Subject: Wooden delta 3D printer for our members' workshops

Hello,

We run a group of community workshops for adult hobbyists and want our own 3D printer: a wooden delta machine that prints from plastic filament. Members should be able to see how it works and repair it with hand tools and catalogue parts. We need 20 a year. Materials and bought parts should stay under 400 dollars a machine.

It has to print parts 160 mm across and 220 mm high in 0.2 mm layers, and move its head at 150 mm/s between strokes. The nozzle must reach 240 °C and the heated bed 110 °C. If the nozzle catches a lifted print, allow for 35 N sideways on it. Nothing should break.

The printer stands on our low tables, 450 mm high, and members work it standing. It may take up 700 mm by 650 mm with its spool on, and be 1,200 mm tall. One person has to carry it, so please keep it under 18 kg without the spool. The rooms are heated, but the air is damp in autumn and dry in winter.

It plugs into a 120 V outlet and may draw 250 W. There must be a stop button in easy reach. After a stop or a heater fault, heat and motion must stay off until somebody starts the machine again.

We buy 1.75 mm filament on 1 kg spools: 200 mm across, up to 75 mm wide, with a 52 mm bore. We also have a stock of NEMA 17 stepper motors, 42.3 mm square and 40 mm long with 5 mm shafts, which we would like you to use.

The joinery shop that makes our benches will build it. They do light metalwork too, but can't spend more than about a day on jigs or tooling for any one part, and one person will do the assembly.

Regards,
Workshop coordinator

# The design

**How tall the arms make it**

A delta hangs its head on three pairs of arms, and each pair runs up and down a tower. The 160 mm print circle and 220 mm of height therefore set the arms first and the frame after them.

I put the towers' inner faces 247 mm from the centre. With the upper joints 53 mm inside those faces and the lower joints 46 mm from the nozzle, an arm spans 148 mm sideways when the head is central. At the far side of the print it spans 228 mm. A 300 mm arm would then lean so far that its carriage has to run 1.17 times as fast as the head. A 450 mm arm would lift the highest carriage by 86 mm, which is most of the height I have to spare. I take 365 mm. The worst lean is 39 degrees, and 150 mm/s at the head asks 0.8 × 150 = 120 mm/s of a carriage.

The frame is three planks, 970 × 108 × 18 mm, round two six-sided decks 15 mm thick. Solid boards would cup as the damp changes and turn the guide rods with them, so planks and decks are plywood. The planks are sawn and drilled in a jig and the decks are routed, which suits 20 machines a year. Small pine blocks join them with wood screws.

The supply and boards would fit under the lower deck, and the machine would be lower. But members stand at a 450 mm table, and the stop button would be at their knees. On a tray above the top deck it comes about 1.45 m from the floor. Apart from a bowed ribbon cable, the supply's top is then the highest point, at 1,070 mm.

**Straight travel on a wooden tower**

A sawn plywood edge is no track for rollers, so each carriage slides on two 8 mm hardened rods, 48 mm apart, with one ball bushing on each. The rods are pressed into a reamed upper block and stand in a bored lower one. Between the blocks they are free for 670 mm. With pinned ends, 1 N in the middle of one rod bends it 0.15 mm (F·L³/48EI), so hard acceleration will show in the print and has to be limited by trial.

The carriage plate is milled from polycarbonate, 8 mm thick, and 15 mm at the boss that carries the arms' cross bar. Each bushing lies on the edges of a milled window and is held by two cable ties. Bearing housings would cost more, and ties can be cut and replaced with hand tools.

For the drive I compare a screw and a belt. A screw of 8 mm lead would turn 15 times a second at 120 mm/s, where a stepper has lost much of its torque. A 20-tooth pulley on a 2 mm pitch belt moves 40 mm a turn and needs only 3 turns a second. Its pitch radius is 6.37 mm, so 0.24 N m running gives 38 N at the belt and 0.28 N m holding gives 44 N. The carriage, its two arms and the whole head together weigh about 0.6 kg, or 6 N, so no gearing is needed. One full step is 0.2 mm, so the motors run on microsteps.

The belt turns below round a 608 bearing on a bolt between two plywood plates. Its ends go into a clamp and a slider on the carriage. A jack screw draws the slider up, with 3 mm of travel each way, until the belt has about 20 N. The motor brackets are steel sheet, laser cut and bent once.

**Keeping the head level**

The head stays level only if the two arms of a pair are parallel and equally long. Six equal aluminium cross bars, 55 mm long, set the arms 70 mm apart at both ends. The arms are 8 mm maple dowels with bought steel rod ends. Carbon tube would be stiffer, but the price counts against it and the dowel is strong enough: it buckles at about 180 N (π²·EI/L², with E at 12 GPa). I don't trust a turned length for accuracy. The tenons float in the rod ends while both eyes sit on a two-pin jig and the epoxy sets, so the jig makes the length.

The print circle swings an arm sideways by asin(80/365) = 13 degrees. Coned steel spacers beside each ball give the eye about 20.

In a crash with the head central, 35 N toward a tower puts 23.3 N sideways on one pair of arms. That pair then carries 23.3/0.405 = 58 N along its length and asks 53 N of the belt. The motor holds only 44 N, so it slips at about 29 N on the nozzle. Even 58 N on one 4.8 mm tenon is only 3.2 MPa.

**Plastic, heat and current**

A feeder on the head would add a 0.3 kg motor to a head of about that weight. I hang it on the right plank and push the filament through a PTFE tube. Its 11 mm wheel gives 0.24/0.0055 = 44 N. The spool hangs below it on a lipped beech peg and lifts off by hand.

The hot end is bought whole. An aluminium jaw and cap grip its groove, on two acetal cheeks that also guide the fan's air. The bed is a bought 12 V, 120 W heater between cork and 4 mm glass, taped to the lower deck, with a 133 °C thermal fuse beneath.

A computer supply is the cheapest 12 V at 20 A that I can buy. It needs a load on its 5 V output to regulate, so a 4.7 ohm resistor turns 5.3 W into heat on a piece of aluminium angle. The tray is HDPE, formed over a simple tool, because 20 a year will not pay for a mould.

The stop button resets the controller. Resistors then switch off drivers and heaters, and the supply loses its power-on signal. Two transistors in series hold that signal, and one of them needs the 12 V to be there already, so only the start button brings it back.

The head's six wires are tied under the effector, which takes their pull. They follow one arm past two ties and run free to a clip on the top deck.

**Building and repairing**

The lower deck, cleats, planks and idlers go together first. The carriages are threaded on their rods at the bench and their upper blocks pressed on. The top deck comes next; its chamfers spread the planks, and its 10 mm holes pass the rods freely. Then follow motors, belts, pulley covers, bed, arms and head, feeder and loaded tray. The hot end comes out after two screws, once its tube and leads are free, and a belt can be changed without taking the tower apart, once its pulley's cover is unscrewed.

**Against the brief**

- Print size: met. The head covers 200 mm across and 250 mm high, and the carriage is just under its home switch at the worst edge. The glass reaches at least 93 mm from the centre. Where it is taped its edge lies 107 mm out, and a patch that lapped it by 50 mm would come within 59 mm of the centre, under the widest prints. So every tape laps it by only 8 mm. That leaves 99 mm clear, and the 80 mm that a print needs is bare glass.
- 0.2 mm layers: to be tested. A sixteenth step is 0.0125 mm, but rods and joints decide.
- 150 mm/s: met on the drive's figures, with 120 mm/s needed and 200 available.
- 240 °C nozzle and 110 °C bed: to be tested. The PTFE tube runs down to the nozzle and will age at 240 °C; if it doesn't last, an all-metal heat break must replace it. The heater block hangs 7.5 mm under the plywood effector, which may need a shield. Common cloth tape lets go below 110 °C, so glass-cloth tape with silicone adhesive holds the bed, and its grip on plywood has to be tried.
- 35 N on the nozzle: to be tested. With the head central the arms hold it by calculation and the motors slip first. The hot end's thin neck and its clamp, and the edge of the print, are not proven and have to be worked out before release.
- Size: met, at about 1,075 mm tall and about 620 × 560 mm with spool and cords, against 1,200 mm and 700 × 650 mm.
- Mass: about 15.4 kg by a sum piece by piece, which is under 18; to be weighed.
- 250 W: to be tested. 16 A at 12 V plus the resistor is 197 W, or about 247 W from the outlet at 80 % efficiency. Below 79 % the controller would have to hold back the bed.
- Stop and restart: provided in the circuit, to be tested. On a heater fault the controller itself has to drop the power-on signal, which needs its own test. The supply stays live at 120 V until its own switch is off. The stop button is in reach, about 1.45 m from the floor.
- Repair: partly met. Belts, bearings, motors, hot end and controller are catalogue parts held by screws and ties. The wooden and machined parts and two circuit boards have to be made to order. Would you accept spares of these, kept at the joinery shop?
- Damp: to be tested. The plywood moves little, but the pine blocks will swell slightly.
- Tooling: to be tested. The drilling jigs and the tray's tool are simple, and I allow a day for each.
- Assembly by one person: not shown. Lowering the top deck between three planks single-handed has to be tried.
- Spools and motors: met. The peg has 76 mm between flange and lip for a 75 mm spool, its 50 mm lip passes the 52 mm bore, and the brackets take the NEMA 17 face.
- 400 dollars: not costed. Plywood, dowel arms, cable ties, the computer supply and open-loop motors serve it, but only a priced parts list can show it.

Some weak spots stay open. The hot parts and the belts' long runs have no guards. A belt could draw a finger onto its pulley with up to 44 N, so a slotted pine block covers each pulley. On each open side a label on the top deck's edge warns of the hot nozzle and bed and the moving carriages. Is that enough for your members, or must clear panels close the sides? The motors have no brakes, so the head may sink onto the bed when power goes, though nothing may move after a stop. If your motors don't hold it unpowered, each carriage needs a brake or counterweight. Lost steps go unnoticed until the next homing, so every print must start with one. Each carriage resists tipping only by its bushings' 24 mm length; if the nozzle wavers, they must be longer.

Open points:

- The grip of the bed's tape on plywood at 110 °C: holds up release until it has been tried.
- The hot end's neck and clamp, and the arms at the edge of the print, under 35 N on the nozzle: hold up release until they have been worked out.

design.py (build123d, millimetres) builds the pieces and their assembly, and ends with product, the parts list, where each made piece names the folder of its shop programs. Its other words: bodies: what moves as one, the first standing still; joins: how the copies of a body hold; joints: a tree, each at 0 in the pose drawn; loops: pins that close a linkage; couples: gears, screws, belts and cables; followers: pushed along until they touch; springs: their two ends; cables: drawn only; order: each copy with the way it comes from, and how far; show: about six seconds of the product at work; yearly: how many are made in a year; spec: the ratings, loads, sizes and flows of such a product; drives: what moves each axis; tools: tool points with their payload. Part 1 of 4:

FILE: design.py
"""A plywood linear delta filament printer."""

import math

from build123d import *


# Frame. Sizes at a tower count x along the plank, y outward from its inner face, z from the table.
TOWER_ANGLES = (120, 240, 0)  # A front left, B front right, C rear
PLANK_RADIUS, PLANK_W, PLANK_T, PLANK_H = 247, 108, 18, 970
DECK_T, LOWER_DECK_Z, TOP_DECK_Z = 15, 198, 945  # the decks' upper faces
CLEAT_L, CLEAT_D, CLEAT_H = 100, 35, 45
CLEAT_SCREWS = ((-22, 16), (0, 30), (22, 16))
BLOCK_L, BLOCK_D, FOOT_BLOCK_H, HEAD_BLOCK_H = 90, 45, 35, 27
BLOCK_SCREW_X, FOOT_SCREW_Y = 35, -21
DECK_SCREW_X, DECK_SCREW_Y, DECK_CHAMFER = 11, -12, 2
CORNER_TIE_X, CORNER_TIE_Y, CORNER_TIE_Z, CORNER_TIE_H = 48, -14, 923, 26
CLEAT_Z = LOWER_DECK_Z - DECK_T - CLEAT_H
HEAD_BLOCK_Z = TOP_DECK_Z - DECK_T - HEAD_BLOCK_H

# Guide rods, and LM8UU ball bushings
ROD_D, ROD_L, ROD_X, ROD_Y, ROD_SEAT = 8, 762, 24, -27, 24
ROD_TIGHT, ROD_LEAD_IN, ROD_HOLE_D, ROD_HOLE_LEAD_IN = 0.1, 9.5, 10, 13  # in the blocks, and in the top deck
ROD_Z = LOWER_DECK_Z + FOOT_BLOCK_H - ROD_SEAT
BUSHING_D, BUSHING_L = 15, 24

# Idler: a 608 bearing between two fender washers, on a bolt through two plates
IDLER_Z, IDLER_TOP, IDLER_D, IDLER_W = 268, 284, 22, 7
FRONT_PLATE_W, FRONT_PLATE_T, FRONT_SCREW_X, FRONT_SCREW_Z = 56, 12, 12, 215
BACK_PLATE_W, BACK_PLATE_T, BACK_SCREW_X, BACK_SCREW_Z = 50, 15, 14, 245
BOLT_RECESS = 6
FENDER_D, FENDER_T, SHIM_T = 30, 1.5, 0.5
NUT_H = {3: 2.4, 8: 6.8}
WASHER_T = {3: 0.5, 4: 0.8, 8: 1.6}
BACK_PLATE_Z = LOWER_DECK_Z + FOOT_BLOCK_H
IDLER_NUT_Y = -BACK_PLATE_T - WASHER_T[8]
BELT_Y = IDLER_NUT_Y - NUT_H[8] - FENDER_T - SHIM_T - IDLER_W / 2

# Belt drive: GT2, 20 teeth. The belt is an open length, with one end in the carriage's clamp and one in its slider; it is drawn as a ring without teeth
BELT_PITCH, BELT_W, BELT_T, BELT_HOLE_D = 2, 6, 0.8, 10
PULLEY_TEETH, PULLEY_D, PULLEY_FLANGE_D, PULLEY_TRACK, PULLEY_HUB = 20, 12.2, 16, 7.2, 7.4
STRAND_X = IDLER_D / 2  # the strand that pulls the carriage hangs plumb
MOTOR_X = STRAND_X - PULLEY_D / 2
BELT_HOLES = (STRAND_X, -2)
TENSIONER_Z = 680

# NEMA 17 stepper: four M3 on a 31 mm square, pilot 22 x 2, shaft 5 x 24 with a flat
MOTOR_W, MOTOR_L, MOTOR_CAP, MOTOR_HOLES = 42.3, 40, 9, 31
PILOT_D, SHAFT_D, SHAFT_L, SHAFT_FLAT = 22, 5, 24, 2
ROTOR_D, ROTOR_TEETH, STATOR_POLES = 25.6, 50, 8
MOTOR_Y = -50
PAD_W, PAD_L, PAD_T, PAD_FLOOR, PAD_Y, PAD_SCREWS = 120, 82, 18, 4, -55, ((-42, -22), (42, -22), (0, -62))
MOTOR_Z = TOP_DECK_Z + PAD_FLOOR + MOTOR_W / 2
BRACKET_W, BRACKET_T, BRACKET_R, BRACKET_FOOT, BRACKET_H = 44, 2, 2, 18, 46
BRACKET_SCREW_X, BRACKET_SCREW_Y = 15.5, 11.5
NOTCH_W, NOTCH_D, NOTCH_R = 21, 5, 1.5  # the foot stands 5 clear of the belt's edge and 3 of its back
SET_SCREW_Z = PULLEY_TRACK / 2 + PULLEY_HUB / 2
COVER_Y, COVER_W, COVER_D, COVER_H, COVER_SCREWS = -14, 38, 30, 46, ((-13, -12), (4, -4.5))  # it stands between the rods' ends
COVER_ROOM, COVER_WALL, COVER_STEP_Y, COVER_STEP_H = PULLEY_FLANGE_D / 2 + 1.5, 9, -17.5, 6  # the step clears the bracket's foot and its screws

# Carriage. Its sizes count from the middle between the two bushings.
CARRIAGE_Z = 580
PLATE_T, PLATE_BELOW, PLATE_ABOVE = 8, 22, 19
PLATE_W = 2 * ROD_X + BUSHING_D
WINDOW_W, WINDOW_L, BUSHING_SEAT = 7, 25, 6.65  # each bushing lies on the edges of a window
TIE_W, TIE_T, TIE_HOLE_D, BUSHING_TIE_Z, BAR_TIE_X = 4.8, 1.2, 5.5, 8.5, 15
TIE_SLOT = (3.2, 7)
BOSS_L, BOSS_W, BOSS_TOP, BAR_SEAT, BAR_SCREW_X, HEAD_SINK = 25, 13, 15, 1.5, 8, 5.5
CHANNEL_W, CHANNEL_D, GUIDE_D, GUIDE_PLAY = 17, 3, 1, 0.3  # in the plate's back, for the belt spring and for clamp and slider
CLAMP_X, CLAMP_W, CLAMP_D, CLAMP_H, CLAMP_SLOT = 2.5, 12, 20, 14, 9
CLAMP_SCREW_X, CLAMP_SCREW_Z, TOOTH_D, SLOT_MOUTH = 6, 10, 1.2, 2.8
SLIDER_GAP, TAKE_UP, JACK_X, JACK_Y = 4, 3, 10.5, 13  # the slider moves a tooth and a half each way
TRIP_X, TRIP_RISE, TRIP_HEAD = 6, 5, 2  # a hexagon bolt, whose flat head meets the switch

# Home switch: a subminiature microswitch, two 2.35 holes 9.5 apart
SWITCH_BLOCK_X, SWITCH_BLOCK_L, SWITCH_BLOCK_T, SWITCH_BLOCK_H = -12, 64, 15, 27
SWITCH_L, SWITCH_T, SWITCH_H, SWITCH_HOLES, SWITCH_HOLE_Z = 19.8, 6.4, 9.5, 9.5, 6.6
PLUNGER_X, PLUNGER_OUT, PLUNGER_TRAVEL = 2.5, 1.5, 1
SWITCH_Z, SWITCH_TIE_X, SWITCH_TIE_Z, SWITCH_TIE_H, SWITCH_SCREW_X = 876, -33, 883, 12, -14
SWITCH_BLOCK_Z = HEAD_BLOCK_Z - SWITCH_BLOCK_H  # it butts on the head block, so that it can't turn
TRIP_Y = -SWITCH_BLOCK_T - SWITCH_T / 2
SWITCH_X = TRIP_X - PLUNGER_X

# Arms: dowels, bonded into female M6 rod ends of ISO 12240-4, series K
ARM_L, ARM_X, ARM_D = 365, 35, 8
TENON_D, TENON_IN, TENON_FLOAT, THREAD_CORE = 4.8, 11, 1, 5
EYE_D, EYE_W, SHANK_L, SHANK_THREAD = 20, 6.75, 30, 12
BALL_D, BALL_W, BALL_BORE, BALL_CHAMFER = 12.7, 9, 6, 0.3
# Each ball sits on the spigots of two steel spacers. An M4 screw, tightened to 2.5 N m, clamps the three to the bar's end
SPACER_D, SPACER_L, SPACER_RIM, SPACER_NECK_D, SPACER_NECK_L = 10, 3, 1, 7.8, 0.8
SPIGOT_D, SPIGOT_L, SPIGOT_CHAMFER, SPACER_BORE, SPACER_MOUTH_D = BALL_BORE - 0.03, 4, 0.3, 4.1, 4.8
BAR_AF, BAR_L = 12, 2 * ARM_X - BALL_W - 2 * SPACER_L
JOINT_Y = ROD_Y - BUSHING_SEAT - BOSS_TOP + BAR_SEAT - BAR_AF / 2
EFFECTOR_RADIUS = 46
ARM_LEAN = math.degrees(math.asin((PLANK_RADIUS + JOINT_Y - EFFECTOR_RADIUS) / ARM_L))
LOWER_JOINT_Z = CARRIAGE_Z - ARM_L * math.cos(math.radians(ARM_LEAN))

# Head. Its sizes count from the top of the effector, x toward the fan.
HEAD_Z, HEAD_TURN = LOWER_JOINT_Z - BAR_AF / 2 + BAR_SEAT, -60
EFFECTOR_T, EFFECTOR_SIDE, EFFECTOR_CORNER = 6, 54, 42
EFFECTOR_HOLE_D, EFFECTOR_SLOT = 24, 5  # the hot end rises through it beside the jaw, and slides home
LEAD_HOLE_D, LEAD_HOLE_Y, FAN_LEAD_HOLE_D, FAN_LEAD_X = 5.5, 31, 4.2, 12  # the leads are threaded before their contacts go into the plugs
BUNDLE_D = 3.4  # the head's six leads as a tie squeezes them; loose they take 3.6
LEAD_ARM, ARM_TIE_Z = 2, (60, 200)  # they are tied along the rear arm of tower B, so far from its lower ball
BUNDLE_Y = (ARM_D + BUNDLE_D) / 2
CHEEK_X, CHEEK_L, CHEEK_T, CHEEK_H, CHEEK_SCREWS = 2, 30, 8, 28, (-8.5, 4.5)
JAW_T, JAW_GAP, CAP_L, CAP_W, CAP_SCREW_Y = 6, 1, 9, 24, 9
FAN_W, FAN_T, FAN_HOLES, FAN_Z = 40, 10, 32, 22
FAN_X = CHEEK_X + CHEEK_L / 2
# Hot end, bought whole, with a groove mount: collar 16, groove 12 x 6, M6 nozzle, heater 6 x 20
COOLER_Z, COOLER_L, COOLER_FOOT, COLLAR_D, GROOVE_D, GROOVE_L = -9, 47, 10, 16, 12, 6.1
FIN_D, FIN_T, FIN_PITCH, FINS, CORE_D = 22, 1, 2.5, 9, 9
TUBE_D, TUBE_BORE, MELT_D, COUPLING_THREAD = 4, 4.1, 2, 6
BREAK_HOT, BREAK_NECK, BREAK_COLLAR, BREAK_COLD, BREAK_RUN_OUT, BREAK_NECK_D, BREAK_COLLAR_D = 5, 3, 1.5, 11, 2, 5, 8
COOLER_TAPS = ((12.5, 15), (7.5, 10))  # thread and drill depths, below and above
HEATER_L, HEATER_W, HEATER_H, HEATER_X, CARTRIDGE_X, THERMISTOR_X = 24, 16, 12, 1.5, 7.5, -6.5
NOZZLE_THREAD, NOZZLE_AF, NOZZLE_HEX, NOZZLE_CONE, NOZZLE_BORE = 7.5, 8, 3, 2, 0.5
GROOVE_Z = CHEEK_H - COOLER_Z
BREAK_Z = COOLER_Z - BREAK_COLLAR - BREAK_NECK - BREAK_HOT
HEATER_Z = BREAK_Z + BREAK_HOT - HEATER_H / 2
NOZZLE_Z = BREAK_Z - NOZZLE_THREAD - NOZZLE_HEX - NOZZLE_CONE

# Bed: an MK2 heater board between cork and glass, taped to the deck
BED_W, BED_T, BED_HOLES, BED_TURN = 214, 1.6, 209, 30
CORK_T, GLASS_T, GLASS_L = 2, 4, 200
FUSE_X, FUSE_L, FUSE_W, FUSE_T, FUSE_LEADS = 86, 12, 10, 4, 5  # the thermal fuse under the heater
FUSE_WAY_X, FUSE_WAY_W, FUSE_WAY_D = (76, 122), 16, 3  # its groove in the deck
TAPE_W, TAPE_L, TAPE_T, TAPE_LAP = 48, 140, 0.2, 8
PATCH_W, PATCH_L, PATCH_LAP, FOIL_W, FOIL_L = 31, 92, 8, 40, 34
TAPES, PATCH_AT, FOIL_AT = ((180, 18), (270, 8)), (90, 61), (270, -81)  # the edge's direction, and the place along it
BED_H = CORK_T + BED_T + GLASS_T
FIRST_LAYER = 0.35

# Feeder on tower B. Its sizes count from the motor's face: x up, y outward, z along the shaft.
FEEDER_PAD_X, FEEDER_PAD_Z, FEEDER_PAD_W, FEEDER_PAD_T, FEEDER_PAD_H = -27, 678, 50, 18, 120
FEEDER_PAD_SCREWS = ((0, 14), (0, 104))
FEEDER_X, FEEDER_Z = -20, 724
FEEDER_LOW, FEEDER_HIGH, FEEDER_T, FEEDER_BASE, FEEDER_ROOM = -22, 33, 21, 5, 12
FEEDER_SCREWS, FEEDER_SCREW_Z = (-5, 26), 13
GUIDE_Y, TUBE_END_X = (9.5, 12), 6  # outer faces of the lower and the upper filament guide, and the tube's end
FILAMENT_D, FILAMENT_Z = 1.75, 11
WHEEL_D, WHEEL_L, WHEEL_Z, WHEEL_SCREW_Z = 11, 14, 6, 10.5
PINCH_D, PINCH_W = 10, 4
LEVER_Z, LEVER_T, LEVER_R, LEVER_Y, LEVER_TOP, PIVOT_D = 13.5, 7, 5, (14, 22), 26, 5
THUMB_X, THUMB_H = 12, 24  # the thumb pad at the lever's end stands 16 clear of the body
TENSION_X, SPRING_D, SPRING_WIRE, SPRING_L, SPRING_FREE = 21, 6.5, 0.9, 10.5, 15
FILAMENT_Y = (WHEEL_D + FILAMENT_D) / 2
PINCH_Y = FILAMENT_Y + (FILAMENT_D + PINCH_D) / 2
TENSION_Z = LEVER_Z + LEVER_T / 2
PIVOT = (-MOTOR_HOLES / 2, MOTOR_HOLES / 2)

# Spool
SPOOL_Z, SPOOL_D, SPOOL_W, SPOOL_FLANGE, SPOOL_HUB_D, SPOOL_BORE, COIL_D = 290, 200, 66, 3, 100, 52, 188
ARBOR_D, ARBOR_L, ARBOR_FLANGE_D, ARBOR_FLANGE, ARBOR_LIP_D, ARBOR_LIP = 45, 84, 62, 4, 50, 4  # for spools up to 75 wide
ARBOR_RECESS_D, ARBOR_RECESS, SPOOL_PLAY = 24, 14, 1
SPOOL_HANG = (SPOOL_BORE - ARBOR_D) / 2
SPOOL_Y = PLANK_T + ARBOR_L - ARBOR_LIP - SPOOL_PLAY - SPOOL_W

# Tray and what it carries
TRAY_D, TRAY_H, TRAY_T, TRAY_R, TRAY_DRAFT = 302, 12, 3.5, 7, 8
POST_L, POST_D, POST_H, POST_R, POST_RADIUS = 57, 38, 36, 3, 138
POST_SCREW_X, TRAY_SCREW, MIDDLE_POST_Y = 14, (-7, -1), 48  # the fourth post keeps the supply from sagging the tray
TRAY_Z = TOP_DECK_Z + POST_H
FLOOR_Z = TRAY_Z + TRAY_T
SUPPLY_L, SUPPLY_W, SUPPLY_H, SUPPLY_AT, SUPPLY_TURN = 110, 150, 86, (-21, -52), 44
SUPPLY_HOLES = ((6, 6), (144, 6), (30, 80), (144, 70))  # ATX: four 6-32 holes in the face of the inlet
LUG_T, LUG_L, LUG_H, LUG_SCREW_Y = 8, 32, 12, 20
BALLAST_L, BALLAST_W, BALLAST_TAGS, BALLAST_HOLES, BALLAST_FOOT = 27, 14, 49, (18.3, 19.8), 2  # the 5 V rail's load, in the usual 25 W housing
SINK_L, SINK_H, SINK_FOOT, SINK_T, SINK_AT, SINK_SCREWS, BALLAST_Z = 80, 60, 30, 5, (120, 80), (18, 30), 34  # its heat sink, behind the supply
CLIP_X, CLIP_BORE, CLIP_T, CLIP_W, CLIP_SCREW_X = -52, 5.3, 1, 9.5, -9.5  # the leads' clip, on the top deck's right rear edge
LABEL_L, LABEL_H, LABEL_T, LABEL_X = 120, 14, 0.2, (80, -80, 0)  # on the top deck's three open edges, clear of the leads
BOARD_T = 1.6
PANEL_L, PANEL_W, PANEL_AT, PANEL_LEAN, PANEL_LIFT = 150, 63, (-98, -102), 42, 1.5
PANEL_RESTS, PANEL_SCREW_Y = (4, 118), 31
REST_W, REST_L, REST_H, REST_SCREWS = 12, 48, 30, (19, 39)
LCD_L, LCD_W, LCD_HOLES, LCD_X, LCD_GAP = 98, 60, (93, 55), 60, 3  # 20 x 4 character module
KNOB_AT, BUZZER_AT, STOP_AT = (136, 29), (136, 51), (136, 10)
BEZEL_L, BEZEL_W, BEZEL_H, LCD_PIN_COUNT, PIN_PITCH = 88, 40, 9, 16, 2.54
LCD_HEADER_X, PANEL_SOCKETS = -22, ((80, 38), (52, 38))  # EXP1 and EXP2, on the back
CARD_AT = (7, 47)  # the card goes in at the left edge, behind the board
# Arduino Mega 2560 with its hole pattern, and the power board on it
MEGA_L, MEGA_W, MEGA_AT, MEGA_RISE, SHIELD_GAP = 101.6, 53.3, (105, -33), 8, 11
STACK_HOLES, MEGA_HOLES, SPARE_HOLES = ((14, 2.5), (96.5, 2.5)), ((66, 7.6), (66, 35.6)), ((15.2, 50.8), (90.2, 50.8))
SHIELD_HOLES, STANDOFF_AF, STANDOFF_STUD, STANDOFF_THREAD = ((22, 76), (98, 76)), 5, 6, 5.5
SHIELD_BOX = (-2, -3, 114, 82)
SHIELD_RISE = MEGA_RISE + BOARD_T + SHIELD_GAP
DRIVERS = ((22, 30), (41, 30), (60, 30), (79, 30))  # motors C, A, B and the feeder
MOTOR_SOCKETS = [(x, 13) for x, _ in DRIVERS]
SWITCH_SOCKETS = ((83, 77), (74, 77), (65, 77))
HEAD_SOCKETS, BED_SOCKET = ((83, 68), (74, 68)), (65, 68)  # hot end thermistor and fan; bed thermistor
START_SOCKET, START_AT = (92, 68), (108, 74)  # the supply's power-on lead, and the start button
RIBBON_SOCKETS = ((107.5, 41), (107.5, 17))  # EXP1 and EXP2
SUPPLY_TERMINAL, BED_TERMINAL, HEATER_TERMINAL = (5, 66), (36.5, 75), (50.5, 75)
TERMINAL_PITCH, TERMINAL_MOUTH, TERMINAL_Z = 5.08, 5.3, 4.5
PLUG_PITCH, PLUG_H, RIBBON_PITCH, RIBBON_PLUG_H = 2.5, 10, 1.27, 15
USB_Y, USB_Z, USB_OUT = 38.1, 5.3, 32
MAINS_PLUG_H, USB_PLUG_H = 22, 8

# Places
TOWERS = [Rot(0, 0, angle) * Pos(0, PLANK_RADIUS, 0) for angle in TOWER_ANGLES]
CARRIAGES = [t * Pos(0, ROD_Y, CARRIAGE_Z) for t in TOWERS]
UPPER_JOINTS = [t * Pos(0, JOINT_Y, CARRIAGE_Z) for t in TOWERS]
LOWER_JOINTS = [Rot(0, 0, angle) * Pos(0, EFFECTOR_RADIUS, LOWER_JOINT_Z) for angle in TOWER_ANGLES]
SIDES = (-1, 1)
ARMS = [j * Pos(s * ARM_X, 0, 0) * Rot(-ARM_LEAN, 0, 0) for j in LOWER_JOINTS for s in SIDES]
HEAD = Pos(0, 0, HEAD_Z) * Rot(0, 0, HEAD_TURN)
FEEDER = TOWERS[1] * Location(Plane((FEEDER_X, PLANK_T + FEEDER_PAD_T + MOTOR_W / 2, FEEDER_Z), (0, 0, 1), (-1, 0, 0)))
MOTORS = [t * Location(Plane((MOTOR_X, MOTOR_Y, MOTOR_Z), (0, 0, 1), (0, 1, 0))) for t in TOWERS] + [FEEDER]
BED = Pos(0, 0, LOWER_DECK_Z) * Rot(0, 0, BED_TURN)
POSTS = [Rot(0, 0, angle) * Pos(0, -POST_RADIUS, TOP_DECK_Z) for angle in TOWER_ANGLES]
ALL_POSTS = [*POSTS, Pos(0, MIDDLE_POST_Y, TOP_DECK_Z)]
DECK_EDGE = PLANK_RADIUS / 2 + PLANK_W / 2 * math.cos(math.radians(30))
CLIP = Rot(0, 0, TOWER_ANGLES[0]) * Pos(CLIP_X, -DECK_EDGE, TOP_DECK_Z - DECK_T / 2)
LABELS = [Rot(0, 0, angle) * Pos(x, -DECK_EDGE, TOP_DECK_Z - DECK_T / 2) for angle, x in zip(TOWER_ANGLES, LABEL_X)]
SUPPLY = Pos(*SUPPLY_AT, FLOOR_Z) * Rot(0, 0, SUPPLY_TURN)
LUGS = [SUPPLY * Pos(-LUG_T / 2, y) * Rot(0, 0, turn) for (y, _), turn in zip(SUPPLY_HOLES, (0, 180))]
SINK = SUPPLY * Pos(*SINK_AT)
ON_SINK = Location(Plane((SINK_T, 0, BALLAST_Z), (0, 1, 0), (1, 0, 0)))
BALLAST = SINK * ON_SINK
PANEL_SLOPE = Rot(90 - PANEL_LEAN, 0, 0) * Pos(0, PANEL_LIFT, 0)
PANEL = Pos(*PANEL_AT, FLOOR_Z) * PANEL_SLOPE
RESTS = [Pos(PANEL_AT[0] + x, PANEL_AT[1], FLOOR_Z) for x in PANEL_RESTS]
CONTROLLER = Rot(0, 0, SUPPLY_TURN) * Pos(*MEGA_AT, FLOOR_Z) * Rot(0, 0, 180)
SHIELD = CONTROLLER * Pos(0, 0, SHIELD_RISE)
LCD = PANEL * Pos(LCD_X, PANEL_W / 2, BOARD_T + LCD_GAP)

ABOVE, BELOW = (Align.CENTER, Align.CENTER, Align.MIN), (Align.CENTER, Align.CENTER, Align.MAX)
ON_PLANK = (Align.CENTER, Align.MAX, Align.MIN)
UP, DOWN, OUT, IN, LEFT, RIGHT = (0, 0, 1), (0, 0, -1), (0, 1, 0), (0, -1, 0), (-1, 0, 0), (1, 0, 0)
DRILL_POINT = 0.3  # a 118 degree point, in diameters


def spot(place, x=0, y=0, z=0):
    """A point of a place, in the coordinates that the place stands in."""
    return [round(v, 3) for v in (place * Pos(x, y, z)).position]


def way(place, direction):
    """A direction of a place, likewise."""
    return [round(v, 5) for v in (place * Pos(*direction)).position - place.position]


def facing(at, direction):
    """The place of a screw, nut or washer whose +z points in that direction."""
    return Location(Plane(origin=at, z_dir=direction))


def corners(length, width):
    return [(sx * length / 2, sy * width / 2) for sx in SIDES for sy in SIDES]


def hole(at, along, d, depth, **more):
    """A drilled hole; more: countersink, ream, tap with tap_depth, flat for a flat floor."""
    return {"at": list(at), "along": list(along), "d": d, "depth": depth, **more}


def drill(holes):
    """Cuts holes into the part that is being built."""
    for h in holes:
        with Locations(Plane(origin=h["at"], z_dir=-Vector(*h["along"]))):
            Cylinder(h.get("ream", h["d"]) / 2, h["depth"], align=BELOW, mode=Mode.SUBTRACT)
            if not h.get("flat"):
                with Locations((0, 0, -h["depth"])):
                    Cone(0, h["d"] / 2, DRILL_POINT * h["d"], align=BELOW, mode=Mode.SUBTRACT)
            if "tap" in h:
                Cylinder(h["tap"] / 2, h["tap_depth"], align=BELOW, mode=Mode.SUBTRACT)
            if "countersink" in h:
                Cone(0, h["countersink"] / 2, h["countersink"] / 2, align=BELOW, mode=Mode.SUBTRACT)


def screw_hole(at, along, depth):
    """Clearance and countersink for a 4 mm wood screw."""
    return hole(at, along, 4.2, depth + 1, countersink=8)


def pilot(at, along, depth, d=2.6):
    return hole(at, along, d, depth)


def turned(profile):
    """A solid of revolution about z from points (radius, z)."""
    with BuildPart() as part:
        with BuildSketch(Plane.XZ):
            Polygon(*profile, align=None)
        revolve(axis=Axis.Z)
    return part.part


def sleeve(outside, bore, length):
    with BuildPart() as part:
        Cylinder(outside / 2, length, align=ABOVE)
        Cylinder(bore / 2, length, align=ABOVE, mode=Mode.SUBTRACT)
    return part.part


def drilled_block(size, align, holes):
    with BuildPart() as part:
        Box(*size, align=align)
        drill(holes)
    return part.part


# ---- Frame

PLANK_HOLES = [
    *[pilot((x, 0, CLEAT_Z + z), OUT, 14) for x, z in CLEAT_SCREWS],
    *[pilot((s * BACK_SCREW_X, 0, BACK_SCREW_Z), OUT, 14) for s in SIDES],
    *[pilot((s * BLOCK_SCREW_X, 0, HEAD_BLOCK_Z + HEAD_BLOCK_H / 2), OUT, 14) for s in SIDES],
    pilot((SWITCH_SCREW_X, 0, SWITCH_BLOCK_Z + SWITCH_BLOCK_H / 2), OUT, 14),
    *[hole((SWITCH_TIE_X, 0, SWITCH_TIE_Z + z), OUT, TIE_HOLE_D, PLANK_T + 1) for z in (-TIE_T / 2, SWITCH_TIE_H + TIE_T / 2)],
    *[hole((s * CORNER_TIE_X, 0, CORNER_TIE_Z + z), OUT, TIE_HOLE_D, PLANK_T + 1) for s in SIDES for z in (-TIE_T / 2, CORNER_TIE_H + TIE_T / 2)],
]
FEEDER_PLANK_HOLES = [
    *PLANK_HOLES,
    *[pilot((FEEDER_PAD_X + x, PLANK_T, FEEDER_PAD_Z + z), IN, 14) for x, z in FEEDER_PAD_SCREWS],
    hole((0, 0, SPOOL_Z + SPOOL_HANG), OUT, 8.2, PLANK_T + 1, countersink=17.9),
]


def make_plank():
    return drilled_block((PLANK_W, PLANK_T, PLANK_H), (Align.CENTER, Align.MIN, Align.MIN), PLANK_HOLES)


def make_feeder_plank():
    return drilled_block((PLANK_W, PLANK_T, PLANK_H), (Align.CENTER, Align.MIN, Align.MIN), FEEDER_PLANK_HOLES)


DECK_OUTLINE = [tuple(spot(t, s * PLANK_W / 2)[:2]) for t in TOWERS for s in (1, -1)]
LOWER_DECK_HOLES = [
    *[hole(spot(t, s * BLOCK_SCREW_X, FOOT_SCREW_Y), DOWN, 4.2, DECK_T) for t in TOWERS for s in SIDES],
    hole((0, 0, 0), DOWN, 8, DECK_T),  # the bed thermistor's lead
]
TOP_DECK_HOLES = [
    *[hole(spot(t, s * ROD_X, ROD_Y), DOWN, ROD_HOLE_D, DECK_T) for t in TOWERS for s in SIDES],
    *[hole(spot(t, x, BELT_Y), DOWN, BELT_HOLE_D, DECK_T) for t in TOWERS for x in BELT_HOLES],
    *[hole(spot(t, s * CORNER_TIE_X, CORNER_TIE_Y - TIE_T / 2), DOWN, TIE_HOLE_D, DECK_T) for t in TOWERS for s in SIDES],
    *[hole(spot(t, s * DECK_SCREW_X, DECK_SCREW_Y), DOWN, 4.2, DECK_T, countersink=8) for t in TOWERS for s in SIDES],
    *[pilot(spot(t, x, PAD_Y + y), DOWN, 11) for t in TOWERS for x, y in PAD_SCREWS],
    *[pilot(spot(t, MOTOR_X + s * BRACKET_SCREW_X, MOTOR_Y + BRACKET_SCREW_Y), DOWN, 11) for t in TOWERS for s in SIDES],
    *[pilot(spot(t, x, COVER_Y + y), DOWN, 13) for t in TOWERS for x, y in COVER_SCREWS],
    *[hole(spot(p, s * POST_SCREW_X, 0, -TOP_DECK_Z), DOWN, 4.2, DECK_T) for p in ALL_POSTS for s in SIDES],
]
TOP_DECK_SINKS = [
    *[hole(spot(p, s * POST_SCREW_X, 0, -TOP_DECK_Z - DECK_T), UP, 4.2, 3, countersink=8) for p in ALL_POSTS for s in SIDES],
    *[hole(spot(t, s * ROD_X, ROD_Y, -DECK_T), UP, ROD_HOLE_D, 3, countersink=ROD_HOLE_LEAD_IN) for t in TOWERS for s in SIDES],
]
CLIP_PILOT = pilot(spot(CLIP, CLIP_SCREW_X, 0, -TOP_DECK_Z), way(CLIP, OUT), 12)


def deck():
    with BuildPart() as part:
        with BuildSketch():
            Polygon(*DECK_OUTLINE, align=None)
        extrude(amount=-DECK_T)
    return part.part


def make_lower_deck():
    first, last = FUSE_WAY_X
    with BuildPart() as part:
        add(deck())
        drill(LOWER_DECK_HOLES)
        with BuildSketch(), Locations(Rot(0, 0, BED_TURN) * Pos((first + last) / 2, 0)):
            SlotOverall(last - first, FUSE_WAY_W)
        extrude(amount=-FUSE_WAY_D, mode=Mode.SUBTRACT)
    return part.part


def make_top_deck():
    """Its chamfers spread the planks as it goes down between them, and the rods pass it freely."""
    with BuildPart() as part:
        add(deck())
        chamfer(part.edges().group_by(Axis.Z)[0].sort_by(SortBy.LENGTH)[:3], DECK_CHAMFER)
        drill([*TOP_DECK_HOLES, *TOP_DECK_SINKS, CLIP_PILOT])
    return part.part


CLEAT_HOLES = [
    *[screw_hole((x, -CLEAT_D, z), OUT, CLEAT_D) for x, z in CLEAT_SCREWS],
    *[pilot((s * BLOCK_SCREW_X, FOOT_SCREW_Y, CLEAT_H), DOWN, 21) for s in SIDES],
]


def make_cleat():
    return drilled_block((CLEAT_L, CLEAT_D, CLEAT_H), ON_PLANK, CLEAT_HOLES)


ROD_SEATS = [hole((s * ROD_X, ROD_Y, FOOT_BLOCK_H), DOWN, ROD_D, ROD_SEAT, flat=True, countersink=ROD_LEAD_IN) for s in SIDES]  # a push fit with a lead-in
FOOT_BLOCK_HOLES = [
    *[screw_hole((s * BLOCK_SCREW_X, FOOT_SCREW_Y, FOOT_BLOCK_H), DOWN, FOOT_BLOCK_H) for s in SIDES],
    *[pilot((s * FRONT_SCREW_X, -BLOCK_D, FRONT_SCREW_Z - LOWER_DECK_Z), OUT, 24) for s in SIDES],
]


def make_foot_block():
    return drilled_block((BLOCK_L, BLOCK_D, FOOT_BLOCK_H), ON_PLANK, ROD_SEATS + FOOT_BLOCK_HOLES)


HEAD_BLOCK_HOLES = [
    *[hole((s * ROD_X, ROD_Y, 0), UP, 7.6, HEAD_BLOCK_H + 3, ream=ROD_D - ROD_TIGHT, countersink=ROD_LEAD_IN) for s in SIDES],
    *[hole((x, BELT_Y, HEAD_BLOCK_H), DOWN, BELT_HOLE_D, HEAD_BLOCK_H + 1) for x in BELT_HOLES],
    *[pilot((s * DECK_SCREW_X, DECK_SCREW_Y, HEAD_BLOCK_H), DOWN, 21) for s in SIDES],
    *[screw_hole((s * BLOCK_SCREW_X, -BLOCK_D, HEAD_BLOCK_H / 2), OUT, BLOCK_D) for s in SIDES],
]


def make_head_block():
    """It is pressed onto its two rods on the bench."""
    return drilled_block((BLOCK_L, BLOCK_D, HEAD_BLOCK_H), ON_PLANK, HEAD_BLOCK_HOLES)


FRONT_PLATE_HOLES = [
    hole((0, -FRONT_PLATE_T, IDLER_Z - LOWER_DECK_Z), OUT, 8.2, FRONT_PLATE_T + 1),
    *[screw_hole((s * FRONT_SCREW_X, -FRONT_PLATE_T, FRONT_SCREW_Z - LOWER_DECK_Z), OUT, FRONT_PLATE_T) for s in SIDES],
]


def make_idler_front():
    return drilled_block((FRONT_PLATE_W, FRONT_PLATE_T, IDLER_TOP - LOWER_DECK_Z), ON_PLANK, FRONT_PLATE_HOLES)


HEAD_RECESS = hole((0, 0, IDLER_Z - BACK_PLATE_Z), IN, 16, BOLT_RECESS, flat=True)
BACK_PLATE_HOLES = [
    hole((0, 0, IDLER_Z - BACK_PLATE_Z), IN, 8.2, BACK_PLATE_T + 1),
    *[screw_hole((s * BACK_SCREW_X, -BACK_PLATE_T, BACK_SCREW_Z - BACK_PLATE_Z), OUT, BACK_PLATE_T) for s in SIDES],
]


def make_idler_back():
    return drilled_block((BACK_PLATE_W, BACK_PLATE_T, IDLER_TOP - BACK_PLATE_Z), ON_PLANK, [HEAD_RECESS, *BACK_PLATE_HOLES])


SWITCH_BLOCK_HOLES = [
    screw_hole((SWITCH_SCREW_X - SWITCH_BLOCK_X, -SWITCH_BLOCK_T, SWITCH_BLOCK_H / 2), OUT, SWITCH_BLOCK_T),
    *[hole((SWITCH_TIE_X - SWITCH_BLOCK_X, -SWITCH_BLOCK_T, SWITCH_TIE_Z - SWITCH_BLOCK_Z + z), OUT, TIE_HOLE_D, SWITCH_BLOCK_T + 1) for z in (-TIE_T / 2, SWITCH_TIE_H + TIE_T / 2)],
    *[pilot((SWITCH_X - SWITCH_BLOCK_X + s * SWITCH_HOLES / 2, -SWITCH_BLOCK_T, SWITCH_Z + SWITCH_HOLE_Z - SWITCH_BLOCK_Z), OUT, 10, 1.5) for s in SIDES],
]


def make_switch_block():
    return drilled_block((SWITCH_BLOCK_L, SWITCH_BLOCK_T, SWITCH_BLOCK_H), ON_PLANK, SWITCH_BLOCK_HOLES)


ROD_CHAMFER = 0.5


def make_guide_rod():
    with BuildPart() as part:
        Cylinder(ROD_D / 2, ROD_L, align=ABOVE)
        chamfer(part.edges().filter_by(GeomType.CIRCLE), ROD_CHAMFER)
    return part.part


# ---- Tower drive

PAD_HOLES = [hole((x, y, PAD_T), DOWN, 4.2, PAD_T, countersink=8) for x, y in PAD_SCREWS]
CRADLE_W, CRADLE_L, CRADLE_R = MOTOR_W + 0.7, MOTOR_L + PAD_Y - MOTOR_Y + 6, 5.5


def make_motor_pad():
    """The motor lies in a pocket that is open toward the plank."""
    with BuildPart() as part:
        Box(PAD_W, PAD_L, PAD_T, align=ON_PLANK)
        with BuildSketch(Plane.XY.offset(PAD_FLOOR)), Locations((MOTOR_X, 0)):
            RectangleRounded(CRADLE_W, 2 * CRADLE_L, CRADLE_R)
        extrude(amount=PAD_T, mode=Mode.SUBTRACT)
        drill(PAD_HOLES)
    return part.part


BRACKET_CORNER, BRACKET_PILOT_D, BRACKET_HOLE_D, BRACKET_FOOT_HOLE_D = 3, 22.4, 3.4, 4


def make_motor_bracket():
    with BuildPart() as part:
        with BuildSketch(Plane.YZ) as section:
            Polygon((0, 0), (BRACKET_FOOT, 0), (BRACKET_FOOT, BRACKET_T), (BRACKET_T, BRACKET_T), (BRACKET_T, BRACKET_H), (0, BRACKET_H), align=None)
            fillet(section.vertices().sort_by_distance((BRACKET_T, BRACKET_T))[0], BRACKET_R)
            fillet(section.vertices().sort_by_distance((0, 0))[0], BRACKET_R + BRACKET_T)
        extrude(amount=BRACKET_W / 2, both=True)
        fillet(part.edges().filter_by(Axis.Y).group_by(Axis.Z)[-1] + part.edges().filter_by(Axis.Z).group_by(Axis.Y)[-1], BRACKET_CORNER)
        with BuildSketch(), Locations((0, BRACKET_FOOT)):
            RectangleRounded(NOTCH_W, 2 * NOTCH_D, NOTCH_R)
        extrude(amount=BRACKET_T, mode=Mode.SUBTRACT)
        with Locations(Plane.XZ * Pos(0, MOTOR_Z - TOP_DECK_Z)):
            Hole(BRACKET_PILOT_D / 2, 2 * BRACKET_T)
            with GridLocations(MOTOR_HOLES, MOTOR_HOLES, 2, 2):
                Hole(BRACKET_HOLE_D / 2, 2 * BRACKET_T)
        with Locations(*[(s * BRACKET_SCREW_X, BRACKET_SCREW_Y) for s in SIDES]):
            Hole(BRACKET_FOOT_HOLE_D / 2, 2 * BRACKET_T)
    return part.part


def make_pulley_cover():
    """Its slot is open below and toward the motor, so that it goes down over the pulley once the belt is on."""
    with BuildPart() as part:
        Box(COVER_W, COVER_D, COVER_H, align=ON_PLANK)
        with BuildSketch(Plane.XZ.offset(COVER_WALL)), Locations((MOTOR_X, 0)):
            SlotOverall(2 * (MOTOR_Z - TOP_DECK_Z + COVER_ROOM), 2 * COVER_ROOM, rotation=90)
        extrude(amount=COVER_D, dir=IN, mode=Mode.SUBTRACT)
        with Locations((0, COVER_STEP_Y)):
            Box(COVER_W, COVER_D, COVER_STEP_H, align=ON_PLANK, mode=Mode.SUBTRACT)
        drill([screw_hole((x, y, COVER_H), DOWN, COVER_H) for x, y in COVER_SCREWS])
    return part.part


def motor_section(corner):
    with BuildSketch() as sketch:
        Rectangle(MOTOR_W, MOTOR_W)
        chamfer(sketch.vertices(), corner)
    return sketch.sketch


def make_motor_front():
    with BuildPart() as part:
        extrude(motor_section(3.5), amount=-MOTOR_CAP)
        Cylinder(PILOT_D / 2, 2, align=ABOVE)
        with Locations((0, 0, -4)):
            Cylinder(17.5, MOTOR_CAP, align=BELOW, mode=Mode.SUBTRACT)
        with Locations((0, 0, 0.5)):
            Cylinder(8, 5, align=BELOW, mode=Mode.SUBTRACT)
        Hole(4)
        with GridLocations(MOTOR_HOLES, MOTOR_HOLES, 2, 2):
            Hole(1.5, 6)
    return part.part


def make_motor_stator():
    """Laminations with eight poles"""
    with BuildPart() as part:
        with BuildSketch(Plane.XY.offset(-MOTOR_CAP)):
            add(motor_section(5.5))
            RegularPolygon(18.5, STATOR_POLES, major_radius=False, rotation=180 / STATOR_POLES, mode=Mode.SUBTRACT)
            with PolarLocations(16, STATOR_POLES):
                Rectangle(6, 4)
            with PolarLocations(12.8, STATOR_POLES):
                Rectangle(2, 8.6)
            Circle(ROTOR_D / 2 + 0.2, mode=Mode.SUBTRACT)
        extrude(amount=2 * MOTOR_CAP - MOTOR_L)
    return part.part


def make_motor_winding():
    """Eight coils, joined by their leads at the back"""
    stack = MOTOR_L - 2 * MOTOR_CAP
    with BuildPart() as part:
        with Locations((0, 0, -MOTOR_L / 2)), PolarLocations(15.4, STATOR_POLES):
            Box(2.8, 9, stack + 5)
            Box(2.8, 4, stack, mode=Mode.SUBTRACT)
        with BuildSketch(Plane.XY.offset(-MOTOR_L / 2 - stack / 2 - 2)):
            Circle(16.2)
            Circle(15.2, mode=Mode.SUBTRACT)
        extrude(amount=-1.2)
    return part.part


def make_motor_back():
    """The windings show through two vents; the four tie screws lie sunk in the corners."""
    with BuildPart() as part:
        with BuildSketch(Plane.XY.offset(-MOTOR_L)):
            add(motor_section(3.5))
        extrude(amount=MOTOR_CAP)
        with Locations((0, 0, 5 - MOTOR_L)):
            Cylinder(17.5, MOTOR_CAP, align=ABOVE, mode=Mode.SUBTRACT)
        with Locations((0, 0, 1.5 - MOTOR_L)):
            Cylinder(8, 5, align=ABOVE, mode=Mode.SUBTRACT)
        with Locations((0, 0, -MOTOR_L)):
            Hole(4, 2)
            Hole(8, 0.6)
            with GridLocations(MOTOR_HOLES, MOTOR_HOLES, 2, 2):
                Hole(2.9, 1.5)
                Cylinder(2.6, 1.5, align=ABOVE)
                with PolarLocations(0, 2, angular_range=180):
                    Box(3, 0.7, 1, align=ABOVE, mode=Mode.SUBTRACT)
        with BuildSketch(Plane.XY.offset(-MOTOR_L)):
            for start in (50, 230):
                SlotArc(CenterArc((0, 0), 13.5, start, 80, mode=Mode.PRIVATE), 7)
        extrude(amount=5, mode=Mode.SUBTRACT)
    return part.part


def make_motor_rotor():
    """A shaft with a flat, and two toothed cups half a tooth apart on a magnet"""
    with BuildPart() as part:
        with Locations((0, 0, SHAFT_L)):
            Cylinder(SHAFT_D / 2, SHAFT_L + MOTOR_L - 1, align=BELOW)
            with Locations((SHAFT_FLAT + 1, 0)):
                Box(2, SHAFT_D, 18, align=BELOW, mode=Mode.SUBTRACT)
        with Locations((0, 0, -4.6)):
            Cylinder(3.5, MOTOR_L - 11.2, align=BELOW)
        with Locations((0, 0, -MOTOR_L / 2)):
            Cylinder(ROTOR_D / 2 - 1, 2)
        for side in SIDES:
            with BuildSketch(Plane.XY.offset(-MOTOR_L / 2 + side / 2)):
                Polygon(*[(Rot(0, 0, (k + (side > 0)) * 180 / ROTOR_TEETH) * Pos(ROTOR_D / 2 - 0.7 * (k % 2), 0)).position for k in range(2 * ROTOR_TEETH)], align=None)
            extrude(amount=side * 10)
    return part.part


def make_motor_socket():
    """JST PH header with its plug."""
    with BuildPart() as part:
        with Locations((MOTOR_W / 2, 0, MOTOR_CAP / 2 - MOTOR_L)):
            Box(6, 16, 6, align=(Align.MIN, Align.CENTER, Align.CENTER))
            Box(9, 13, 4, align=(Align.MIN, Align.CENTER, Align.CENTER))
    return part.part


def make_pulley():
    """The origin is the middle of the belt's track; the hub lies toward the motor."""
    with BuildPart() as part:
        with BuildSketch():
            Circle(PULLEY_D / 2)
            with PolarLocations(PULLEY_D / 2 - 0.15, PULLEY_TEETH):
                Circle(0.6, mode=Mode.SUBTRACT)
        extrude(amount=PULLEY_TRACK / 2, both=True)
        with Locations((0, 0, PULLEY_TRACK / 2)):
            Cylinder(PULLEY_FLANGE_D / 2, 1.4, align=ABOVE)
        with Locations((0, 0, -PULLEY_TRACK / 2)):
            Cylinder(PULLEY_FLANGE_D / 2, PULLEY_HUB, align=BELOW)
        Hole(SHAFT_D / 2 + 0.01)
        drill([hole((PULLEY_FLANGE_D / 2, 0, -SET_SCREW_Z), LEFT, 3, PULLEY_FLANGE_D / 2, flat=True)])
    return part.part


def belt_outline(grow):
    """The belt's run round idler and pulley, seen from the machine's centre; the origin is the idler's axis."""
    top, r, big = Vector(MOTOR_X, MOTOR_Z - IDLER_Z), PULLEY_D / 2 + grow, IDLER_D / 2 + grow
    slant = Vector(-1, 0).rotate(Axis.Z, -2 * math.degrees(math.atan2(top.X, top.Y)))
    with BuildSketch() as sketch:
        with BuildLine():
            Line((big, 0), top + (r, 0))
            ThreePointArc(top + (r, 0), top + (0, r), top + slant * r)
            Line(top + slant * r, slant * big)
            ThreePointArc(slant * big, (0, -big), (big, 0))
        make_face()
    return sketch.sketch


def make_belt():
    with BuildPart() as part:
        with BuildSketch(Plane.XZ):
            add(belt_outline(BELT_T))
            add(belt_outline(0), mode=Mode.SUBTRACT)
        extrude(amount=BELT_W / 2, both=True)
    return part.part


RETURN_SLANT = 2 * math.degrees(math.atan2(MOTOR_X, MOTOR_Z - IDLER_Z))
TENSIONER = Pos(0, BELT_Y, IDLER_Z) * Rot(0, RETURN_SLANT, 0) * Pos(-IDLER_D / 2 - BELT_T, 0, TENSIONER_Z - IDLER_Z)


def make_tensioner():
    """A torsion spring: its coil lies on the belt's back and its two legs hook behind the teeth."""
    wire, coil, leg = 1, 6.5, 13
    with BuildPart() as part:
        with BuildSketch(Plane.XZ), Locations((-coil / 2, 0)):
            Circle(coil / 2)
            Circle(coil / 2 - wire, mode=Mode.SUBTRACT)
        extrude(amount=BELT_W / 2 + wire, both=True)
        hooks = [(BELT_T + wire / 2, s * leg) for s in SIDES]
        with BuildSketch(Plane.XZ.offset(BELT_W / 2)):
            for s, (x, y) in zip(SIDES, hooks):
                root = s * (coil - wire) / 2
                Polygon((-coil / 2 - wire / 2, root), (-coil / 2 + wire, root), (x + wire, y + s * wire), (x - wire, y + s * wire), align=None)
        extrude(amount=wire, dir=IN)
        with BuildSketch(Plane.XZ), Locations(*hooks):
            Circle(wire / 2)
        extrude(amount=BELT_W / 2, both=True)
    return part.part


# ---- Carriage

TIE_SLOTS = [(sx * (ROD_X - BUSHING_D / 2 - TIE_SLOT[0] / 2), sy * BUSHING_TIE_Z) for sx in SIDES for sy in SIDES]
LOCK_SCREW_Z, LOCK_SLOT_W = -SLIDER_GAP - CLAMP_SCREW_Z, 3.2
CARRIAGE_HOLES = [
    *[hole((s * BAR_SCREW_X, 0, 0), UP, 8, HEAD_SINK, flat=True) for s in SIDES],
    *[hole((s * BAR_SCREW_X, 0, 0), UP, 4.2, BOSS_TOP) for s in SIDES],
    hole((CLAMP_SCREW_X, CLAMP_SCREW_Z, 0), UP, LOCK_SLOT_W, PLATE_T + 1),
]
PLATE_CORNER, SLOT_CORNER, BOSS_CORNER = 3, 1.5, 1


def bar_seat(length):
    """The room of a joint bar that lies along x, sunk in a face at z = 0. Three of its flats bed in the seat, which sets it square."""
    with BuildPart() as part:
        with BuildSketch(Plane.YZ), Locations((0, BAR_AF / 2 - BAR_SEAT)):
            RegularPolygon(BAR_AF / 2, 6, major_radius=False)
        extrude(amount=length / 2, both=True)
    return part.part


def make_carriage_plate():
    """z = 0 is the back, where the bushings lie. The belt spring passes through the channel with 3.7 to spare."""
    height, middle = PLATE_ABOVE + PLATE_BELOW, (PLATE_ABOVE - PLATE_BELOW) / 2
    with BuildPart() as part:
        with BuildSketch():
            with Locations((0, middle)):
                RectangleRounded(PLATE_W, height, PLATE_CORNER)
            with Locations(*[(s * ROD_X, 0) for s in SIDES]):
                RectangleRounded(WINDOW_W, WINDOW_L, SLOT_CORNER, mode=Mode.SUBTRACT)
            with Locations(*TIE_SLOTS):
                RectangleRounded(*TIE_SLOT, SLOT_CORNER, mode=Mode.SUBTRACT)
            with Locations((CLAMP_SCREW_X, LOCK_SCREW_Z)):
                SlotCenterToCenter(2 * TAKE_UP, LOCK_SLOT_W, rotation=90, mode=Mode.SUBTRACT)
        extrude(amount=PLATE_T)
        with BuildSketch(Plane.XY.offset(PLATE_T)):
            RectangleRounded(BOSS_L, BOSS_W, BOSS_CORNER)
        extrude(amount=BOSS_TOP - PLATE_T)
        with Locations((0, 0, BOSS_TOP)):
            add(bar_seat(PLATE_W), mode=Mode.SUBTRACT)
        with Locations((-CHANNEL_W / 2, middle)):
            Box(CHANNEL_W, height, CHANNEL_D, align=ABOVE, mode=Mode.SUBTRACT)
        with Locations((CLAMP_X + CLAMP_W / 2, middle)):
            Box(CLAMP_W + GUIDE_PLAY, height, GUIDE_D, align=ABOVE, mode=Mode.SUBTRACT)
        drill(CARRIAGE_HOLES)
    return part.part


def make_bushing():
    with BuildPart() as part:
        Cylinder(BUSHING_D / 2, BUSHING_L)
        chamfer(part.edges().filter_by(GeomType.CIRCLE), 0.5)
        Hole(ROD_D / 2 + 0.02)
        with Locations(*[(0, 0, s * BUSHING_L / 2) for s in SIDES]):
            Hole(BUSHING_D / 2 - 1.5, 0.6)
    return part.part


def cable_tie(held, head_at, tail):
    """A closed tie round the outline held, with its head at head_at and a stub of tail pointing along +x."""
    with BuildPart() as part:
        with BuildSketch():
            add(held)
            offset(amount=TIE_T)
            with Locations(head_at):
                Rectangle(4 + tail, TIE_T, align=(Align.MIN, Align.CENTER))
            add(held, mode=Mode.SUBTRACT)
        extrude(amount=TIE_W / 2, both=True)
        with Locations(head_at):
            Box(6, 6, TIE_W + 2.4, align=(Align.MIN, Align.CENTER, Align.CENTER))
    return part.part


def make_bushing_tie():
    with BuildSketch() as held:
        Circle(BUSHING_D / 2)
        Rectangle(BUSHING_D, BUSHING_SEAT + PLATE_T, align=(Align.CENTER, Align.MAX))
    return cable_tie(held.sketch, (BUSHING_D / 2 + 0.2, -7), 8)


def make_corner_tie():
    with BuildSketch() as held:
        Rectangle(PLANK_T - CORNER_TIE_Y, CORNER_TIE_H, align=(Align.MAX, Align.MIN))
    return cable_tie(held.sketch, (0.2, CORNER_TIE_H / 2), 10)


def make_switch_tie():
    with BuildSketch() as held:
        Rectangle(PLANK_T + SWITCH_BLOCK_T, SWITCH_TIE_H, align=(Align.MAX, Align.MIN))
    return cable_tie(held.sketch, (0.2, SWITCH_TIE_H - 3), 2)

def make_lead_tie():
    """Drawn tight round the leads of heater, thermistor and fan under the effector, it can't pass their hole, and takes their pull."""
    with BuildSketch() as held:
        Circle(BUNDLE_D / 2)
    return cable_tie(held.sketch, (BUNDLE_D / 2 + 0.2, 0), 2)


def make_arm_tie():
    """Drawn tight round a dowel and the head's leads beside it."""
    slant = math.asin((ARM_D - BUNDLE_D) / 2 / BUNDLE_Y)
    flank = [(d / 2 * math.cos(slant), y + d / 2 * math.sin(slant)) for d, y in ((ARM_D, 0), (BUNDLE_D, BUNDLE_Y))]
    with BuildSketch() as held:
        Circle(ARM_D / 2)
        with Locations((0, BUNDLE_Y)):
            Circle(BUNDLE_D / 2)
        Polygon(*flank, *[(-x, y) for x, y in flank[::-1]], align=None)
    return cable_tie(held.sketch, (ARM_D / 2 + 0.2, 0), 2)


def make_bar_tie():
    with BuildSketch() as held:
        reach, flat = EFFECTOR_SIDE - EFFECTOR_RADIUS, BAR_AF / 2 * math.tan(math.radians(30))
        face = BAR_SEAT - BAR_AF / 2
        half = [(reach, face - EFFECTOR_T), (reach, face), (2 * flat, 0), (flat, BAR_AF / 2)]
        Polygon(*half, *[(-x, y) for x, y in half[::-1]], align=None)
    return cable_tie(held.sketch, (reach + 0.2, -4), 4)


CLAMP_TEETH = [hole((STRAND_X - 0.2, 0, (k + 0.5) * BELT_PITCH), OUT, TOOTH_D, CLAMP_SLOT) for k in range(CLAMP_H // BELT_PITCH)]
CLAMP_TRIP_Y = TRIP_Y - ROD_Y + BUSHING_SEAT + GUIDE_D
CLAMP_HOLES = [
    hole((CLAMP_SCREW_X, 0, CLAMP_SCREW_Z), OUT, 2.5, 11, tap=3, tap_depth=9),
    *[hole((x, y, CLAMP_H), DOWN, 2.5, CLAMP_H + 2.5, tap=3, tap_depth=CLAMP_H + 1.5) for x, y in ((TRIP_X, CLAMP_TRIP_Y), (JACK_X, JACK_Y))],
]
SLIDER_HOLES = [{**CLAMP_HOLES[0], "at": [CLAMP_SCREW_X, 0, CLAMP_H - CLAMP_SCREW_Z]}, hole((JACK_X, JACK_Y, 0), UP, 3.2, CLAMP_H + 1)]


def belt_grip(holes):
    """A belt's end is pushed into a slot whose wall has pockets at the belt's pitch."""
    with BuildPart() as part:
        with Locations((CLAMP_X, 0, 0)):
            Box(CLAMP_W, CLAMP_D, CLAMP_H, align=Align.MIN)
        with BuildSketch(), Locations((STRAND_X + BELT_T / 2, 0)):
            Rectangle(BELT_T, 2 * CLAMP_SLOT)
            RegularPolygon(SLOT_MOUTH / 2, 4)
        extrude(amount=CLAMP_H, mode=Mode.SUBTRACT)
        drill(CLAMP_TEETH + holes)
    return part.part


def make_belt_clamp():
    """It holds the end that hangs from the pulley."""
    return belt_grip(CLAMP_HOLES)


def make_belt_slider():
    """It holds the end that rises from the idler. The jack screw draws it up to the clamp until the belt has 20 N, and the slider screw locks it."""
    return belt_grip(SLIDER_HOLES)


def make_switch():
    """The plunger's face is z = 0, the terminals point up."""
    with BuildPart() as part:
        Box(SWITCH_L, SWITCH_T, SWITCH_H, align=ABOVE)
        with Locations((0, 0, SWITCH_H)), GridLocations(8, 0, 3, 1):
            Box(0.5, 3.2, 3.5, align=ABOVE)
        with Locations((PLUNGER_X, 0)):
            Box(2.1, 3.1, 4, align=ABOVE, mode=Mode.SUBTRACT)
        with Locations(*[Plane.XZ * Pos(s * SWITCH_HOLES / 2, SWITCH_HOLE_Z) for s in SIDES]):
            Hole(1.18, SWITCH_T)
    return part.part


def make_switch_plunger():
    with BuildPart() as part:
        with Locations((PLUNGER_X, 0, 4 - PLUNGER_TRAVEL)):
            Box(2, 3, 4 - PLUNGER_TRAVEL + PLUNGER_OUT, align=BELOW)
    return part.part


# ---- Arms

BAR_THREAD, BAR_DRILL, BAR_MOUTH_D = 11.5, 14, 4.6
BAR_HOLES = [hole((0, BAR_AF / 2, s * BAR_SCREW_X), IN, 3.3, BAR_AF + 3, tap=4, tap_depth=BAR_AF + 1.5) for s in SIDES]
BAR_FACE_D, BAR_CHAMFER = 11, 1.5


def make_joint_bar():
    """All six are alike, so that each pair of arms is parallel. A spacer's foot bears on each end face, with 50 MPa."""
    end = BAR_L / 2
    with BuildPart() as part:
        with BuildSketch():
            RegularPolygon(BAR_AF / 2, 6, major_radius=False)
        extrude(amount=end, both=True)
        half = [(0, end), (BAR_FACE_D / 2, end), (BAR_FACE_D / 2 + BAR_CHAMFER, end - BAR_CHAMFER)]
        add(turned([(r, -z) for r, z in half] + half[::-1]), mode=Mode.INTERSECT)
        drill([hole((0, 0, s * end), (0, 0, -s), 3.3, BAR_DRILL, tap=4, tap_depth=BAR_THREAD, countersink=BAR_MOUTH_D) for s in SIDES] + BAR_HOLES)
    return part.part


def make_joint_spacer():
    """z = 0 is the shoulder, which bears on the ball with 230 MPa. The neck lets the eye swing 20 degrees, and the bore's chamfer clears the fillet under the screw's head."""
    r, c = SPIGOT_D / 2, SPIGOT_CHAMFER
    with BuildPart() as part:
        add(turned([(0, -SPIGOT_L), (r - c, -SPIGOT_L), (r, c - SPIGOT_L), (r, 0), (SPACER_NECK_D / 2, 0), (SPACER_NECK_D / 2, SPACER_NECK_L),
                    (SPACER_D / 2, SPACER_L - SPACER_RIM), (SPACER_D / 2, SPACER_L), (0, SPACER_L)]))
        drill([hole((0, 0, SPACER_L), DOWN, SPACER_BORE, SPACER_L + SPIGOT_L, countersink=SPACER_MOUTH_D)])
    return part.part


DOWEL_L, TENON_L, TENON_CHAMFER = ARM_L - 2 * SHANK_L + 2 * TENON_IN, TENON_IN + TENON_FLOAT, 0.5


def make_arm():
    """The plain tenons float in the rod ends, whose eyes sit on the two pins of one jig while the epoxy sets in their threads."""
    r, c = TENON_D / 2, TENON_CHAMFER
    half = [(0, 0), (r - c, 0), (r, c), (r, TENON_L - c), (r + c, TENON_L), (ARM_D / 2, TENON_L)]
    return turned(half + [(x, DOWEL_L - z) for x, z in half[::-1]])


def make_rod_end():
    """Its thread is drawn at the core, which guides the tenon"""
    with BuildPart() as part:
        Cylinder(EYE_D / 2, EYE_W, rotation=(0, 90, 0))
        add(turned([(0, 7), (EYE_W / 2 - 0.2, 7), (5, 14), (5, SHANK_L - 5), (0, SHANK_L - 5)]))
        with BuildSketch(Plane.XY.offset(SHANK_L)):
            RegularPolygon(5.5, 6, major_radius=False, rotation=30)
        extrude(amount=-5)
        Sphere(BALL_D / 2 + 0.02, rotation=(0, 90, 0), mode=Mode.SUBTRACT)
        drill([hole((0, 0, SHANK_L), DOWN, THREAD_CORE, SHANK_THREAD)])
    return part.part


def make_rod_end_ball():
    with BuildPart() as part:
        Sphere(BALL_D / 2, rotation=(0, 90, 0))
        Box(BALL_W, EYE_D, EYE_D, mode=Mode.INTERSECT)
        drill([hole((s * BALL_W / 2, 0, 0), (-s, 0, 0), BALL_BORE, BALL_W, countersink=BALL_BORE + 2 * BALL_CHAMFER) for s in SIDES])
    return part.part


# ---- Head

HEAD_FLAT = Rot(0, 0, HEAD_TURN)
EFFECTOR_EDGE = (EFFECTOR_CORNER - EFFECTOR_SIDE / 2) / math.cos(math.radians(30))
EFFECTOR_OUTLINE = [tuple(spot(Rot(0, 0, angle), s * EFFECTOR_EDGE, EFFECTOR_SIDE)[:2]) for angle in TOWER_ANGLES for s in (1, -1)]
CHEEK_BOLTS = [(x, s * FAN_HOLES / 2) for s in SIDES for x in CHEEK_SCREWS]
EFFECTOR_HOLES = [
    *[hole(spot(Rot(0, 0, angle), s * BAR_SCREW_X, EFFECTOR_RADIUS), DOWN, 4.2, EFFECTOR_T) for angle in TOWER_ANGLES for s in SIDES],
    *[hole(spot(Rot(0, 0, angle), s * BAR_TIE_X, 2 * EFFECTOR_RADIUS - EFFECTOR_SIDE - TIE_T / 2), DOWN, TIE_HOLE_D, EFFECTOR_T) for angle in TOWER_ANGLES for s in SIDES],
    *[hole(spot(HEAD_FLAT, x, y), DOWN, 3.2, EFFECTOR_T) for x, y in CHEEK_BOLTS],
    *[hole(spot(HEAD_FLAT, x, LEAD_HOLE_Y), DOWN, d, EFFECTOR_T) for x, d in ((0, LEAD_HOLE_D), (FAN_LEAD_X, FAN_LEAD_HOLE_D))],
]
